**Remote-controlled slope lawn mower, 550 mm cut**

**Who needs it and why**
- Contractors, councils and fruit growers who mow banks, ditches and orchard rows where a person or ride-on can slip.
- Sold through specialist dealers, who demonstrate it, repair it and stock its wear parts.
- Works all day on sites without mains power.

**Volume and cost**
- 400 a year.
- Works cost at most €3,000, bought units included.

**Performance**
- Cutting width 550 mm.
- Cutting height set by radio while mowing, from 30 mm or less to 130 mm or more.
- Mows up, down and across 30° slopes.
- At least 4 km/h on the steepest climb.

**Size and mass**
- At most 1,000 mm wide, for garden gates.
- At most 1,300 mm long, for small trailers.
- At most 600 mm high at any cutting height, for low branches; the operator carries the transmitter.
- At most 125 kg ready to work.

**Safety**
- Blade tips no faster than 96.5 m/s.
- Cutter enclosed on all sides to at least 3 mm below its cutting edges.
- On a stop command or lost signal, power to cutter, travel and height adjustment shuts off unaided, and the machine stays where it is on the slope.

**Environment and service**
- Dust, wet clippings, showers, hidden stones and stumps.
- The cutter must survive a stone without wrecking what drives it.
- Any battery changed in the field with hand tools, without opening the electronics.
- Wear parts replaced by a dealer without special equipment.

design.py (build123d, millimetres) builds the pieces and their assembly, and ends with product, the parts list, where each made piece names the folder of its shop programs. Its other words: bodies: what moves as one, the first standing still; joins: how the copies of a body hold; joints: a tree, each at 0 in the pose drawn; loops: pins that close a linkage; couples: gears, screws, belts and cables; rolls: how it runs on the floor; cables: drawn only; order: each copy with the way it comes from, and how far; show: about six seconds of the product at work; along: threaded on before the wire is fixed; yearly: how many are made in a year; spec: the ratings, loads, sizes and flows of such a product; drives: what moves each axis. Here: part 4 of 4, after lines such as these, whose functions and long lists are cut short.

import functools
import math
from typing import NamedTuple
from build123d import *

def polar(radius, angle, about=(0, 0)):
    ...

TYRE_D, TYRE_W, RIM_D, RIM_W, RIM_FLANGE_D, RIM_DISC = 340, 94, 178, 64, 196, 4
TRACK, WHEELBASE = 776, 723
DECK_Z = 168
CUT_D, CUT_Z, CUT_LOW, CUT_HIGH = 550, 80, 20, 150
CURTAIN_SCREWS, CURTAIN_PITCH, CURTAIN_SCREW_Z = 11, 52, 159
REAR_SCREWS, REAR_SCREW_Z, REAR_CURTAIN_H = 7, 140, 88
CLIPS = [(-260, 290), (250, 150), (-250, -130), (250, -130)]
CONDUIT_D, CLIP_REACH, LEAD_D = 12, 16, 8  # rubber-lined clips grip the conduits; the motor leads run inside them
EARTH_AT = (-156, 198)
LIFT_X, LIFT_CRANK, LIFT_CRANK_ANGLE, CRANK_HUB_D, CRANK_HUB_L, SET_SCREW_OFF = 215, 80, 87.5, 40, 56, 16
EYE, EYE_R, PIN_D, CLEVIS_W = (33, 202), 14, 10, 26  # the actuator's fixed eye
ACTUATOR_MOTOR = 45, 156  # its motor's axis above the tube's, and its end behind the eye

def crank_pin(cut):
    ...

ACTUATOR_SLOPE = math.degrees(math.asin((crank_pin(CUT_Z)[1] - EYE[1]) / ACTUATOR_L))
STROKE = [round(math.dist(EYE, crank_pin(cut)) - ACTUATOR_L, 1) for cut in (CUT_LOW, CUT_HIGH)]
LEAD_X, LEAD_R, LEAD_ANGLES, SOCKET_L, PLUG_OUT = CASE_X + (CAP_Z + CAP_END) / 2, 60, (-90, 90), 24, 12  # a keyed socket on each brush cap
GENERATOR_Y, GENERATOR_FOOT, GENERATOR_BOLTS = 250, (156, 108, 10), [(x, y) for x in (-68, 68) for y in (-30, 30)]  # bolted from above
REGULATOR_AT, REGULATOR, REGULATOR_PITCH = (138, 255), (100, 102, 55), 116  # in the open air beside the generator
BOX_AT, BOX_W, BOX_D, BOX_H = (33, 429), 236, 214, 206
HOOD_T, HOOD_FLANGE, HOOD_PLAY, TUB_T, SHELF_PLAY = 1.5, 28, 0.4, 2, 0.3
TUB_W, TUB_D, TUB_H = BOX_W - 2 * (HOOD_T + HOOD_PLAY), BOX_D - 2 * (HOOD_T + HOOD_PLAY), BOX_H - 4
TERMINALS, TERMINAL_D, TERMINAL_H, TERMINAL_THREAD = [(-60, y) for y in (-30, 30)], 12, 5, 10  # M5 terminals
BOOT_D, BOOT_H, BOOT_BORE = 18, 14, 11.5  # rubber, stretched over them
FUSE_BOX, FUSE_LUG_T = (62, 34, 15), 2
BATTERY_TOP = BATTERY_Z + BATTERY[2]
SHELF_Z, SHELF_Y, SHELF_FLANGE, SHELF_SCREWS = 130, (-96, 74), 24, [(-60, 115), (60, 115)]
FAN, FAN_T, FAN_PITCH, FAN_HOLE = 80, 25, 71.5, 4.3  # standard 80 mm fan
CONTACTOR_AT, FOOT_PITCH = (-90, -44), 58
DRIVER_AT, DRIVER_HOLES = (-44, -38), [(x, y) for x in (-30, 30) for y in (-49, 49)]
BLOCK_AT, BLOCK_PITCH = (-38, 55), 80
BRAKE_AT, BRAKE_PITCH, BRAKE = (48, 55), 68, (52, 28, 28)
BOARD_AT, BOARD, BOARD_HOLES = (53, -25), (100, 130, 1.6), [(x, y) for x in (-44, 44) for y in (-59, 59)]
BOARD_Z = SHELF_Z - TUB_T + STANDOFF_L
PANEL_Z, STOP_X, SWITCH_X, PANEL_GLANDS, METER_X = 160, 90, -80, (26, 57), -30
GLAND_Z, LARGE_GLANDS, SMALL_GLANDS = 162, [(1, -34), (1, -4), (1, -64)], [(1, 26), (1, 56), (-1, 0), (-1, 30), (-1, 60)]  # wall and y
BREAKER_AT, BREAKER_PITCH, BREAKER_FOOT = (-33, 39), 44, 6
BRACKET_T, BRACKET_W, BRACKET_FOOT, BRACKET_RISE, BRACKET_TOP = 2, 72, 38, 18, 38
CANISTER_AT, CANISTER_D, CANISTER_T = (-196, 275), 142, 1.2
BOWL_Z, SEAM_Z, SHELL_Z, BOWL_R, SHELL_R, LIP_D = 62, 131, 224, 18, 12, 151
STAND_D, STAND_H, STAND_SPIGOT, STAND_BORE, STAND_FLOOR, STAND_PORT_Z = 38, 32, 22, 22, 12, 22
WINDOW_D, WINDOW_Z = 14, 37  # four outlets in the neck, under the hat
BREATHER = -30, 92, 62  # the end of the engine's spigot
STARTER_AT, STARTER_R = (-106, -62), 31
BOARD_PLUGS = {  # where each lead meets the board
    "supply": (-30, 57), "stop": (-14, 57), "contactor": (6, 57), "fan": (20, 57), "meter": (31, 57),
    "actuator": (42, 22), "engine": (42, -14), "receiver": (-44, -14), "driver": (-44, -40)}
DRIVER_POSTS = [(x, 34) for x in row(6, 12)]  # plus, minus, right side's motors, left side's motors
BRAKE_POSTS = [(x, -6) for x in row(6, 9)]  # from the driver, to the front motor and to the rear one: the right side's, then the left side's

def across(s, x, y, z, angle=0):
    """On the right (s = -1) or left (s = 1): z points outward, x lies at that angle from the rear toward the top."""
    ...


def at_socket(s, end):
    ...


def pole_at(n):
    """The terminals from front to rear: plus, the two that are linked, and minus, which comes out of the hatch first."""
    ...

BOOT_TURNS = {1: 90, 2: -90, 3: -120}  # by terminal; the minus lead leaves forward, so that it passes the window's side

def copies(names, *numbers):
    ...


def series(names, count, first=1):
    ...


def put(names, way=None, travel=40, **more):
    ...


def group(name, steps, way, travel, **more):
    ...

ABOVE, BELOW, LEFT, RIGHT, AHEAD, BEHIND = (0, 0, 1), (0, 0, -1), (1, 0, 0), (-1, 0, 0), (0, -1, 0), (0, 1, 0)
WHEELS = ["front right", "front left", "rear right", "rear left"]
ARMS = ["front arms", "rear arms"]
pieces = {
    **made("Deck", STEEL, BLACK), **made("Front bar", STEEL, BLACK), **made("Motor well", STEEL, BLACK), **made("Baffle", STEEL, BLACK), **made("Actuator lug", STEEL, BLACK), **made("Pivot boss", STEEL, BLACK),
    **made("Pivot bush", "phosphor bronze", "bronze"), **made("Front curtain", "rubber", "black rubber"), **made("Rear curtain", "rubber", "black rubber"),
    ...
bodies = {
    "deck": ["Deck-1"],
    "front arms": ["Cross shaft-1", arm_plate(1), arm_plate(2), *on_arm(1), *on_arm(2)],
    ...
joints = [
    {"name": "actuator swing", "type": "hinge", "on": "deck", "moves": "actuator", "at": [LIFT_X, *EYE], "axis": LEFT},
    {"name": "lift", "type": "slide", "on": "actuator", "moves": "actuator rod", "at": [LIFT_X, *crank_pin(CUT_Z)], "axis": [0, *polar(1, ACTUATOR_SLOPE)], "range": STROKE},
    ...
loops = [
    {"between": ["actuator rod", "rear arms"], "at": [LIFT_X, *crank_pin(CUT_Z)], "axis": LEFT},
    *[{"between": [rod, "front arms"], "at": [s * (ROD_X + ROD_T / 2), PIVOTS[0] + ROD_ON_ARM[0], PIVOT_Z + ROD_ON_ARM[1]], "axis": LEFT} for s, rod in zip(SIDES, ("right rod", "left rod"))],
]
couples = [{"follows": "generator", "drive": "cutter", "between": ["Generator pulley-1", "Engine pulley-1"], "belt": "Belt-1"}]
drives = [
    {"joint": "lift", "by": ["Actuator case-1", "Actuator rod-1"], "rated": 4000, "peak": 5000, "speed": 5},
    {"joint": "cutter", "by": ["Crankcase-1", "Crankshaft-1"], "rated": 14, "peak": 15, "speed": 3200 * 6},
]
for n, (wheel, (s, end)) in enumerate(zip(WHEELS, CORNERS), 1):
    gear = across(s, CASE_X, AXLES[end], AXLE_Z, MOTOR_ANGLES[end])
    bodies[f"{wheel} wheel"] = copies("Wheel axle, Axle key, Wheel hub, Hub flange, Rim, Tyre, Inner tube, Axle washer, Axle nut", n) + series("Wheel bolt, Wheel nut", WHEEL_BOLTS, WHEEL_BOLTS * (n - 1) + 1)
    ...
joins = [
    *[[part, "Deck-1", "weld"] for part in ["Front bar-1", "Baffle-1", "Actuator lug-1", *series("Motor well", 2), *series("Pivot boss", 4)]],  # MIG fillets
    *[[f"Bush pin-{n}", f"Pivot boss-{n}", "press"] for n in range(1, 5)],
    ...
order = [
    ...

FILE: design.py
    *group("hatch", [put(["Battery hatch-1"]), put(["Hold-down-1"], AHEAD), put(["Foam strip-1"], BELOW)], BEHIND, 230), put(series("Hatch screw", 4), BEHIND, 15),

    put(series("Conduit clip", 4), ABOVE, 15), put(series("Clip screw", 4), ABOVE, 15), put(["Earth washer-1"], ABOVE), put(["Earth screw-1"], ABOVE), put(["Earth nut-1"], BELOW),
    *group("canister stand", [put(["Canister stand-1"]), put(["Stand ring-1"], ABOVE, 15), put(["Tie rod-1"], BELOW, 240), put(["Hose barb-1"], LEFT), put(["Drain screw-1"], AHEAD)], ABOVE, 40), put(["Tie nut-1"], BELOW),
    *group("canister bowl", [put(["Canister pipe-1"]), put(["Canister bowl-1"], BELOW, 110)], ABOVE, 280), put(["Filter element-1"], ABOVE, 220), put(["Wing nut-1"], ABOVE),
    *group("canister shell", [put(["Canister shell-1"]), put(["Canister neck-1"], ABOVE), put(["Neck plug-1"], ABOVE)], ABOVE, 110), put(copies("Band half, Band lever"), BEHIND, 85), put(copies("Band half, Band lever", 2), AHEAD, 85),
    put(["Canister hat-1"], ABOVE, 50), put(["Hat screw-1"], ABOVE),

    *[step for name, way, first, count in (("Front", AHEAD, 1, CURTAIN_SCREWS), ("Rear", BEHIND, CURTAIN_SCREWS + 1, REAR_SCREWS)) for step in
      (put([f"{name} curtain-1"], way), put([f"{name} strip-1"], way), put(series("Curtain washer", count, first), way), put(series(f"{name} screw", count), way))],
    put(copies("Transmitter, Display, Name plate") + series("Gimbal, Stick, Knob, Keypad", 2) + series("Toggle", 4), ABOVE, 60),
]


def inside(x, y, z):
    """A point given from the middle of the box's floor."""
    return BOX_AT[0] + x, BOX_AT[1] + y, DECK_Z + z


class Grip(NamedTuple):
    """A place where something holds a cable to a direction."""
    at: tuple
    way: tuple = None
    body: str = "deck"


def cable(d, finish, *points):
    """Through grips, and through points of the deck, which it passes in the direction from the last to the next."""
    grips = [point if isinstance(point, Grip) else Grip(point) for point in points]
    places = [Vector(*grip.at) for grip in grips]
    legs = [(b - a).normalized() for a, b in zip(places, places[1:])]
    ways = [grip.way or (a + b).normalized() for grip, a, b in zip(grips, legs[:1] + legs, legs + legs[-1:])]
    return {"d": d, "finish": finish, "through": [[grip.body, [round(v, 1) for v in grip.at], [round(v, 2) for v in way]] for grip, way in zip(grips, ways)]}


def plug(name, way=ABOVE, pin=0):
    return Grip(inside(BOARD_AT[0] + BOARD_PLUGS[name][0] + pin, BOARD_AT[1] + BOARD_PLUGS[name][1], BOARD_Z + BOARD[2] + 6), way)


def post(n):
    return inside(DRIVER_AT[0] + DRIVER_POSTS[n][0], DRIVER_AT[1] + DRIVER_POSTS[n][1], SHELF_Z + 26)


def block(x, y):
    return inside(BLOCK_AT[0] + x, BLOCK_AT[1] + y, SHELF_Z + 23)


def brake(n):
    return inside(BRAKE_AT[0] + BRAKE_POSTS[n][0], BRAKE_AT[1] + BRAKE_POSTS[n][1], SHELF_Z + BRAKE[2] + 4)


def pole(n):
    """From a terminal's screw out through its boot."""
    way = (*polar(1, BOOT_TURNS[n]), 0)
    return [Grip(inside(*polar(out, BOOT_TURNS[n], pole_at(n)), BATTERY_TOP + BOOT_H / 2 - 1), way) for out in (TERMINAL_D / 2, 15)]


def fuse(x, way):
    """On the fuse holder's rear face, x from the plus terminal: its leads lie flat on the batteries, and pass under the window's lintel with them."""
    return Grip(inside(pole_at(0)[0] + x, pole_at(0)[1] + FUSE_BOX[1] / 2, BATTERY_TOP + FUSE_BOX[2] / 2), way)


def contactor(x, y, z):
    return inside(CONTACTOR_AT[0] + x, CONTACTOR_AT[1] + y, TUB_T + z)


def gland(s, y):
    """Outward through a gland of the right (s = -1) or left wall."""
    return [Grip(inside(s * (TUB_W / 2 + out), y, GLAND_Z), (s, 0, 0)) for out in (-9, 22)]


def panel(x, inward, way=BEHIND):
    return Grip(inside(x, TUB_D / 2 - inward, PANEL_Z), way)


def to_motor(s, end):
    """Into the back of a motor's plug."""
    place = at_socket(s, end) * Pos(LEAD_R, SOCKET_L / 2 + PLUG_OUT)
    return Grip(tuple(place.position), tuple(-place.y_axis.direction), ARMS[end])


def along_deck(s):
    """Through both clips of a side."""
    return [Grip((x + s * CLIP_REACH, y + dy, DECK_Z + CONDUIT_D / 2 + 2.2), AHEAD) for x, y in CLIPS if x * s > 0 for dy in (6, -6)]


def to_actuator():
    place = across(1, LIFT_X, *EYE, ACTUATOR_SLOPE) * Pos(*ACTUATOR_MOTOR[::-1])
    return Grip(tuple(place.position), tuple(-place.x_axis.direction), "actuator")


def to_breaker(y):
    return Grip(inside(BREAKER_AT[0] - 43, BREAKER_AT[1] + y, BOX_H + BRACKET_T + 9), LEFT)


def well_loop(s):
    """From the last clip, a service loop hangs in the well; it straightens as the motor swings up, and nothing slides."""
    return [(s * 276, -184, 171), (s * 273, -214, 106), (s * 245, -243, 106), (s * 227, -258, 174), to_motor(s, 0)]


# Rails
#   24 V main (22 to 28 V, 72 A rated, 144 A peak): the batteries in series, the 175 A fuse on the plus terminal, the 150 A breaker and the 200 A distribution block, on 16 mm2 silicone wire.
#   Charge (28 V, 54 A): the generator (1500 W) through the regulator and the 80 A fuse on the plus terminal, on 10 mm2. With the breaker open the machine is dead, even while the engine runs.
#   Minus: every return has a core of its own to the block, and the block one lead to the batteries. The engine's strap only bonds the deck.
#   24 V drive (2 x 80 A): block, 150 A contactor, motor driver, brake relay. Each channel feeds one side's two motors (18 A each, 36 A peak, each with a thermal cut-out) on 4 mm2 pairs.
#   Brake: the driver brakes while it is live. Whenever the contactor drops, the brake relay drops with it and its resting contacts short each side's motors:
#     on 30 degrees the mower then creeps at about 0.1 m/s. There is no parking brake.
#   24 V control (15 A fuse in the block, 10 A on the board): main switch, relay board. The board feeds the fan (0.1 A), the meter and the stop button.
#   24 V run (8.5 A): from the stop button to the coils of contactor and brake relay, and to coils and contacts of the board's relays: actuator (5 A, two relays) and starter solenoid (3 A).
#     Without it the wheels are cut and braked, lift and starter are dead, and the ignition is earthed.
#   5 V (0.2 A): on the board, for its controller and the receiver. All the receiver's channels reach the board on one wire, as a PPM pulse train, and it hands travel and steering on to the driver.
#   The 24 V starter draws 60 A from the block's 80 A fuse on 2 x 10 mm2 in the engine conduit, which also carries the solenoid and ignition leads.
RED, DARK, MAIN_D = "#c8101c rubber", "black rubber", 7.5
RIGHT_CONDUIT = [panel(PANEL_GLANDS[0], 9), panel(PANEL_GLANDS[0], -22), (33, 600, 337), (-36, 593, 360), (-113, 539, 369), (-177, 478, 353), (-199, 420, 301), (-220, 375, 232),
                 (-262, 338, 188), *along_deck(-1)]
LEFT_CONDUIT = [*gland(*LARGE_GLANDS[2]), (240, 327, 287), (260, 269, 229), (265, 220, 195), *along_deck(1)]
ENGINE_CONDUIT = [*gland(*LARGE_GLANDS[0]), (215, 368, 310), (170, 270, 250), (90, 182, 225), (0, 151, 207), (-91, 127, 208), (-152, 63, 201), (-192, -11, 213), (-180, -49, 224),
                  Grip((-149, STARTER_AT[1], 228), LEFT)]
cables = [
    # right and left front motors, and their conduits
    cable(LEAD_D, DARK, brake(1), inside(31, 70, 163), *RIGHT_CONDUIT, *well_loop(-1)),
    cable(LEAD_D, DARK, brake(4), inside(65, 22, 175), inside(67, -11, 181), inside(77, -49, 169), *LEFT_CONDUIT, *well_loop(1)),
    cable(CONDUIT_D, DARK, *RIGHT_CONDUIT), cable(CONDUIT_D, DARK, *LEFT_CONDUIT),
    # right and left rear motors: free loops, long enough for the highest cut
    cable(LEAD_D, DARK, brake(2), inside(11, 32, 186), inside(-18, 17, 192), inside(-60, -1, 181), *gland(*SMALL_GLANDS[2]), (-144, 416, 322), (-151, 366, 264), (-205, 372, 222),
          to_motor(-1, 1)),
    cable(LEAD_D, DARK, brake(5), inside(87, 54, 164), *gland(*SMALL_GLANDS[1]), (210, 477, 332), (269, 429, 331), (263, 405, 269), to_motor(1, 1)),
    # the driver's two channels to the brake relay
    cable(LEAD_D, DARK, post(3), inside(-13, 17, 162), inside(5, 32, 164), brake(0)),
    cable(LEAD_D, DARK, post(5), inside(8, 11, 164), inside(32, 29, 166), brake(3)),
    # lift actuator
    cable(6, DARK, plug("actuator"), inside(77, -21, 186), inside(53, -6, 199), inside(51, 22, 192), inside(73, 33, 174), *gland(*SMALL_GLANDS[0]), (202, 435, 311), (192, 378, 274),
          (206, 269, 258), to_actuator()),
    # generator to regulator, and regulator to the fuse on the plus terminal, with slack for sliding the batteries out
    cable(10, DARK, Grip((45, GENERATOR_Y, DECK_Z + 118), LEFT), (84, 252, 267), Grip((REGULATOR_AT[0] - 40, REGULATOR_AT[1], DECK_Z + REGULATOR[2]), BELOW)),
    cable(10, DARK, Grip((REGULATOR_AT[0] + 36, REGULATOR_AT[1] + REGULATOR[1] / 2, DECK_Z + 12), BEHIND), (187, 367, 218), (199, 390, 255), (207, 410, 303), (194, 421, 323),
          *[Grip(grip.at, RIGHT) for grip in gland(*LARGE_GLANDS[1])[::-1]], inside(80, -3, 168), inside(-6, -41, 189), inside(-39, -5, 198), inside(0, 68, 186), inside(2, 89, 168),
          inside(1, 93, 145), inside(-2, 77, 118), inside(-5, 34, 109), fuse(42, AHEAD)),

    # starter
    cable(10, DARK, block(24, -6), inside(13, 19, 156), inside(56, -18, 160), *ENGINE_CONDUIT),
    # solenoid and ignition, drawn into the same conduit
    cable(4, DARK, plug("engine"), inside(94, -72, 192), inside(67, -51, 198), inside(81, -33, 173), *ENGINE_CONDUIT),
    # engine's earth strap
    cable(5, DARK, (*EARTH_AT, DECK_Z + 7), (-145, 189, 192), (-135, 179, 195), (-122, 168, DECK_Z + 20)),
    # hose from the crankcase's breather to the oil separator
    cable(14, DARK, Grip((CANISTER_AT[0] + STAND_D / 2 + 22, CANISTER_AT[1], DECK_Z + STAND_PORT_Z), LEFT), (-103, 255, 196), (-53, 176, 221),
          Grip((*BREATHER[:2], DECK_Z + BREATHER[2]), AHEAD)),
    # the batteries' link; plus by fuse and breaker to the block, with slack for sliding them out; minus to the block, with slack to bring its terminal outside, where it is undone first
    cable(MAIN_D, RED, pole(1)[0], pole(2)[0].at),
    cable(MAIN_D, RED, fuse(8, BEHIND), inside(-18, 4, 112), inside(-17, 67, 110), inside(-21, 82, 131), inside(-31, 66, 174), inside(-49, 62, 186), inside(-68, 59, 184),
          inside(-94, 60, 165), *gland(*SMALL_GLANDS[4]), (-141, 482, 357), (-120, 472, 397), to_breaker(7)),
    cable(MAIN_D, RED, block(-12, -6), inside(-76, 36, 160), *gland(*SMALL_GLANDS[3]), (-141, 459, 358), (-120, 460, 399), to_breaker(-7)),
    cable(MAIN_D, DARK, *pole(3), inside(-70, 37, 107), inside(-74, -1, 88), inside(-71, -4, 44), inside(-78, 40, 26), inside(-108, 89, 71), inside(-93, 95, 139), inside(-71, 79, 156),
          block(-12, 6)),
    # block to contactor and driver
    cable(MAIN_D, RED, block(0, 6), inside(-57, 84, 151), inside(-77, 97, 133), inside(-91, 87, 93), inside(-89, 41, 62), contactor(0, 10, 56)),
    cable(MAIN_D, RED, contactor(0, -10, 56), inside(-107, -30, 53), inside(-105, 33, 43), inside(-108, 81, 102), inside(-101, 91, 152), inside(-94, 65, 197), inside(-83, 13, 175), post(0)),
    cable(MAIN_D, DARK, block(-24, -6), inside(-62, 28, 154), inside(-62, 15, 155), post(1)),
    # main switch, the board's minus, stop button, the coils of contactor and brake relay, fan, meter, receiver and pulses
    cable(4, RED, block(24, 6), inside(-37, 58, 165), inside(-66, 63, 171), panel(SWITCH_X - 2, 17)),
    cable(4, RED, panel(SWITCH_X + 2, 17, AHEAD), inside(-43, 40, 179), inside(6, 22, 180), plug("supply", BELOW, -2)),
    cable(4, DARK, block(12, -6), inside(-19, 37, 174), inside(8, 25, 182), plug("supply", BELOW, 2)),
    cable(5, DARK, plug("stop"), inside(50, 19, 178), inside(80, 24, 181), panel(STOP_X, 44)),
    cable(4, DARK, plug("contactor"), inside(86, 22, 178), inside(102, 54, 155), inside(75, 89, 134), inside(5, 99, 132), inside(-57, 93, 132), inside(-80, 61, 114),
          inside(-80, 14, 72), contactor(15, 15, 38)),
    cable(3, DARK, plug("contactor", pin=2), inside(56, 37, 163), inside(44, 49, 169), inside(BRAKE_AT[0] - 20, BRAKE_AT[1] + 6, SHELF_Z + BRAKE[2])),
    cable(3, DARK, plug("fan"), inside(39, 22, 180), inside(2, 22, 160), inside(-46, 30, 139), inside(FAN_T + TUB_T - TUB_W / 2, 32, 140)),
    cable(3, DARK, plug("meter"), inside(65, 55, 184), inside(-1, 65, 195), panel(METER_X, 18)),
    cable(6, DARK, Grip(inside(-5, 81, 231), LEFT), (74, 559, 397), (87, 587, 357), panel(PANEL_GLANDS[1], -22, AHEAD), panel(PANEL_GLANDS[1], 9, AHEAD), inside(54, 61, 171),
          inside(42, 21, 195), inside(22, -18, 188), plug("receiver", BELOW)),
    cable(3, DARK, plug("driver"), inside(24, -52, 176), inside(16, -28, 167), inside(DRIVER_AT[0] + 38, DRIVER_AT[1] - 2, SHELF_Z + 16)),
]

product = {
    "name": "Radio-controlled four-wheel slope mower, 550 mm cut",
    "yearly": 400,
    "pieces": pieces, "bodies": bodies, "joins": joins, "joints": joints, "loops": loops, "couples": couples, "drives": drives, "cables": cables, "order": order,
    "rolls": {"along": AHEAD, "wheels": [[f"{wheel} wheel", f"Tyre-{n}"] for n, wheel in enumerate(WHEELS, 1)]},
    "show": [{"move": {"cutter": 1080}, "seconds": 0.8}, {"move": {"cutter": 3600, "roll": 900}, "seconds": 2.2, "steady": True},
             {"move": {"cutter": 5040, "lift": STROKE[0]}, "seconds": 1.2}, {"move": {"cutter": 6120, "lift": 0}, "seconds": 1}, {"move": {"cutter": 7560, "roll": 300}, "seconds": 1.3}],
    "spec": {"size": [TRACK + TYRE_W, None, None], "grams": 102000, "volts": 24,
             "work": [{"drive": "lift", "by": "motor", "out": "rear arms", "travel": 76, "newtons": 75000, "rated": 4000}],  # 67 kg hang on the arms
             "loads": [{"joint": "front right wheel", "newton_metres": 70}, {"joint": "cutter", "newton_metres": 15},
                       {"on": "Actuator rod-1", "newtons": 4400, "way": AHEAD, "at": [LIFT_X, *crank_pin(CUT_Z)]}],  # the weight at the highest cut, with all four wheels driven in reverse until their lugs slip
             "flows": [{"of": "air", "bar": 0.02, "bore": 7, "in": [CANISTER_AT[0] + STAND_D / 2 + 19, CANISTER_AT[1], DECK_Z + STAND_PORT_Z],
                        "out": [CANISTER_AT[0] + 14, CANISTER_AT[1], DECK_Z + SHELL_Z + WINDOW_Z]}]},
}
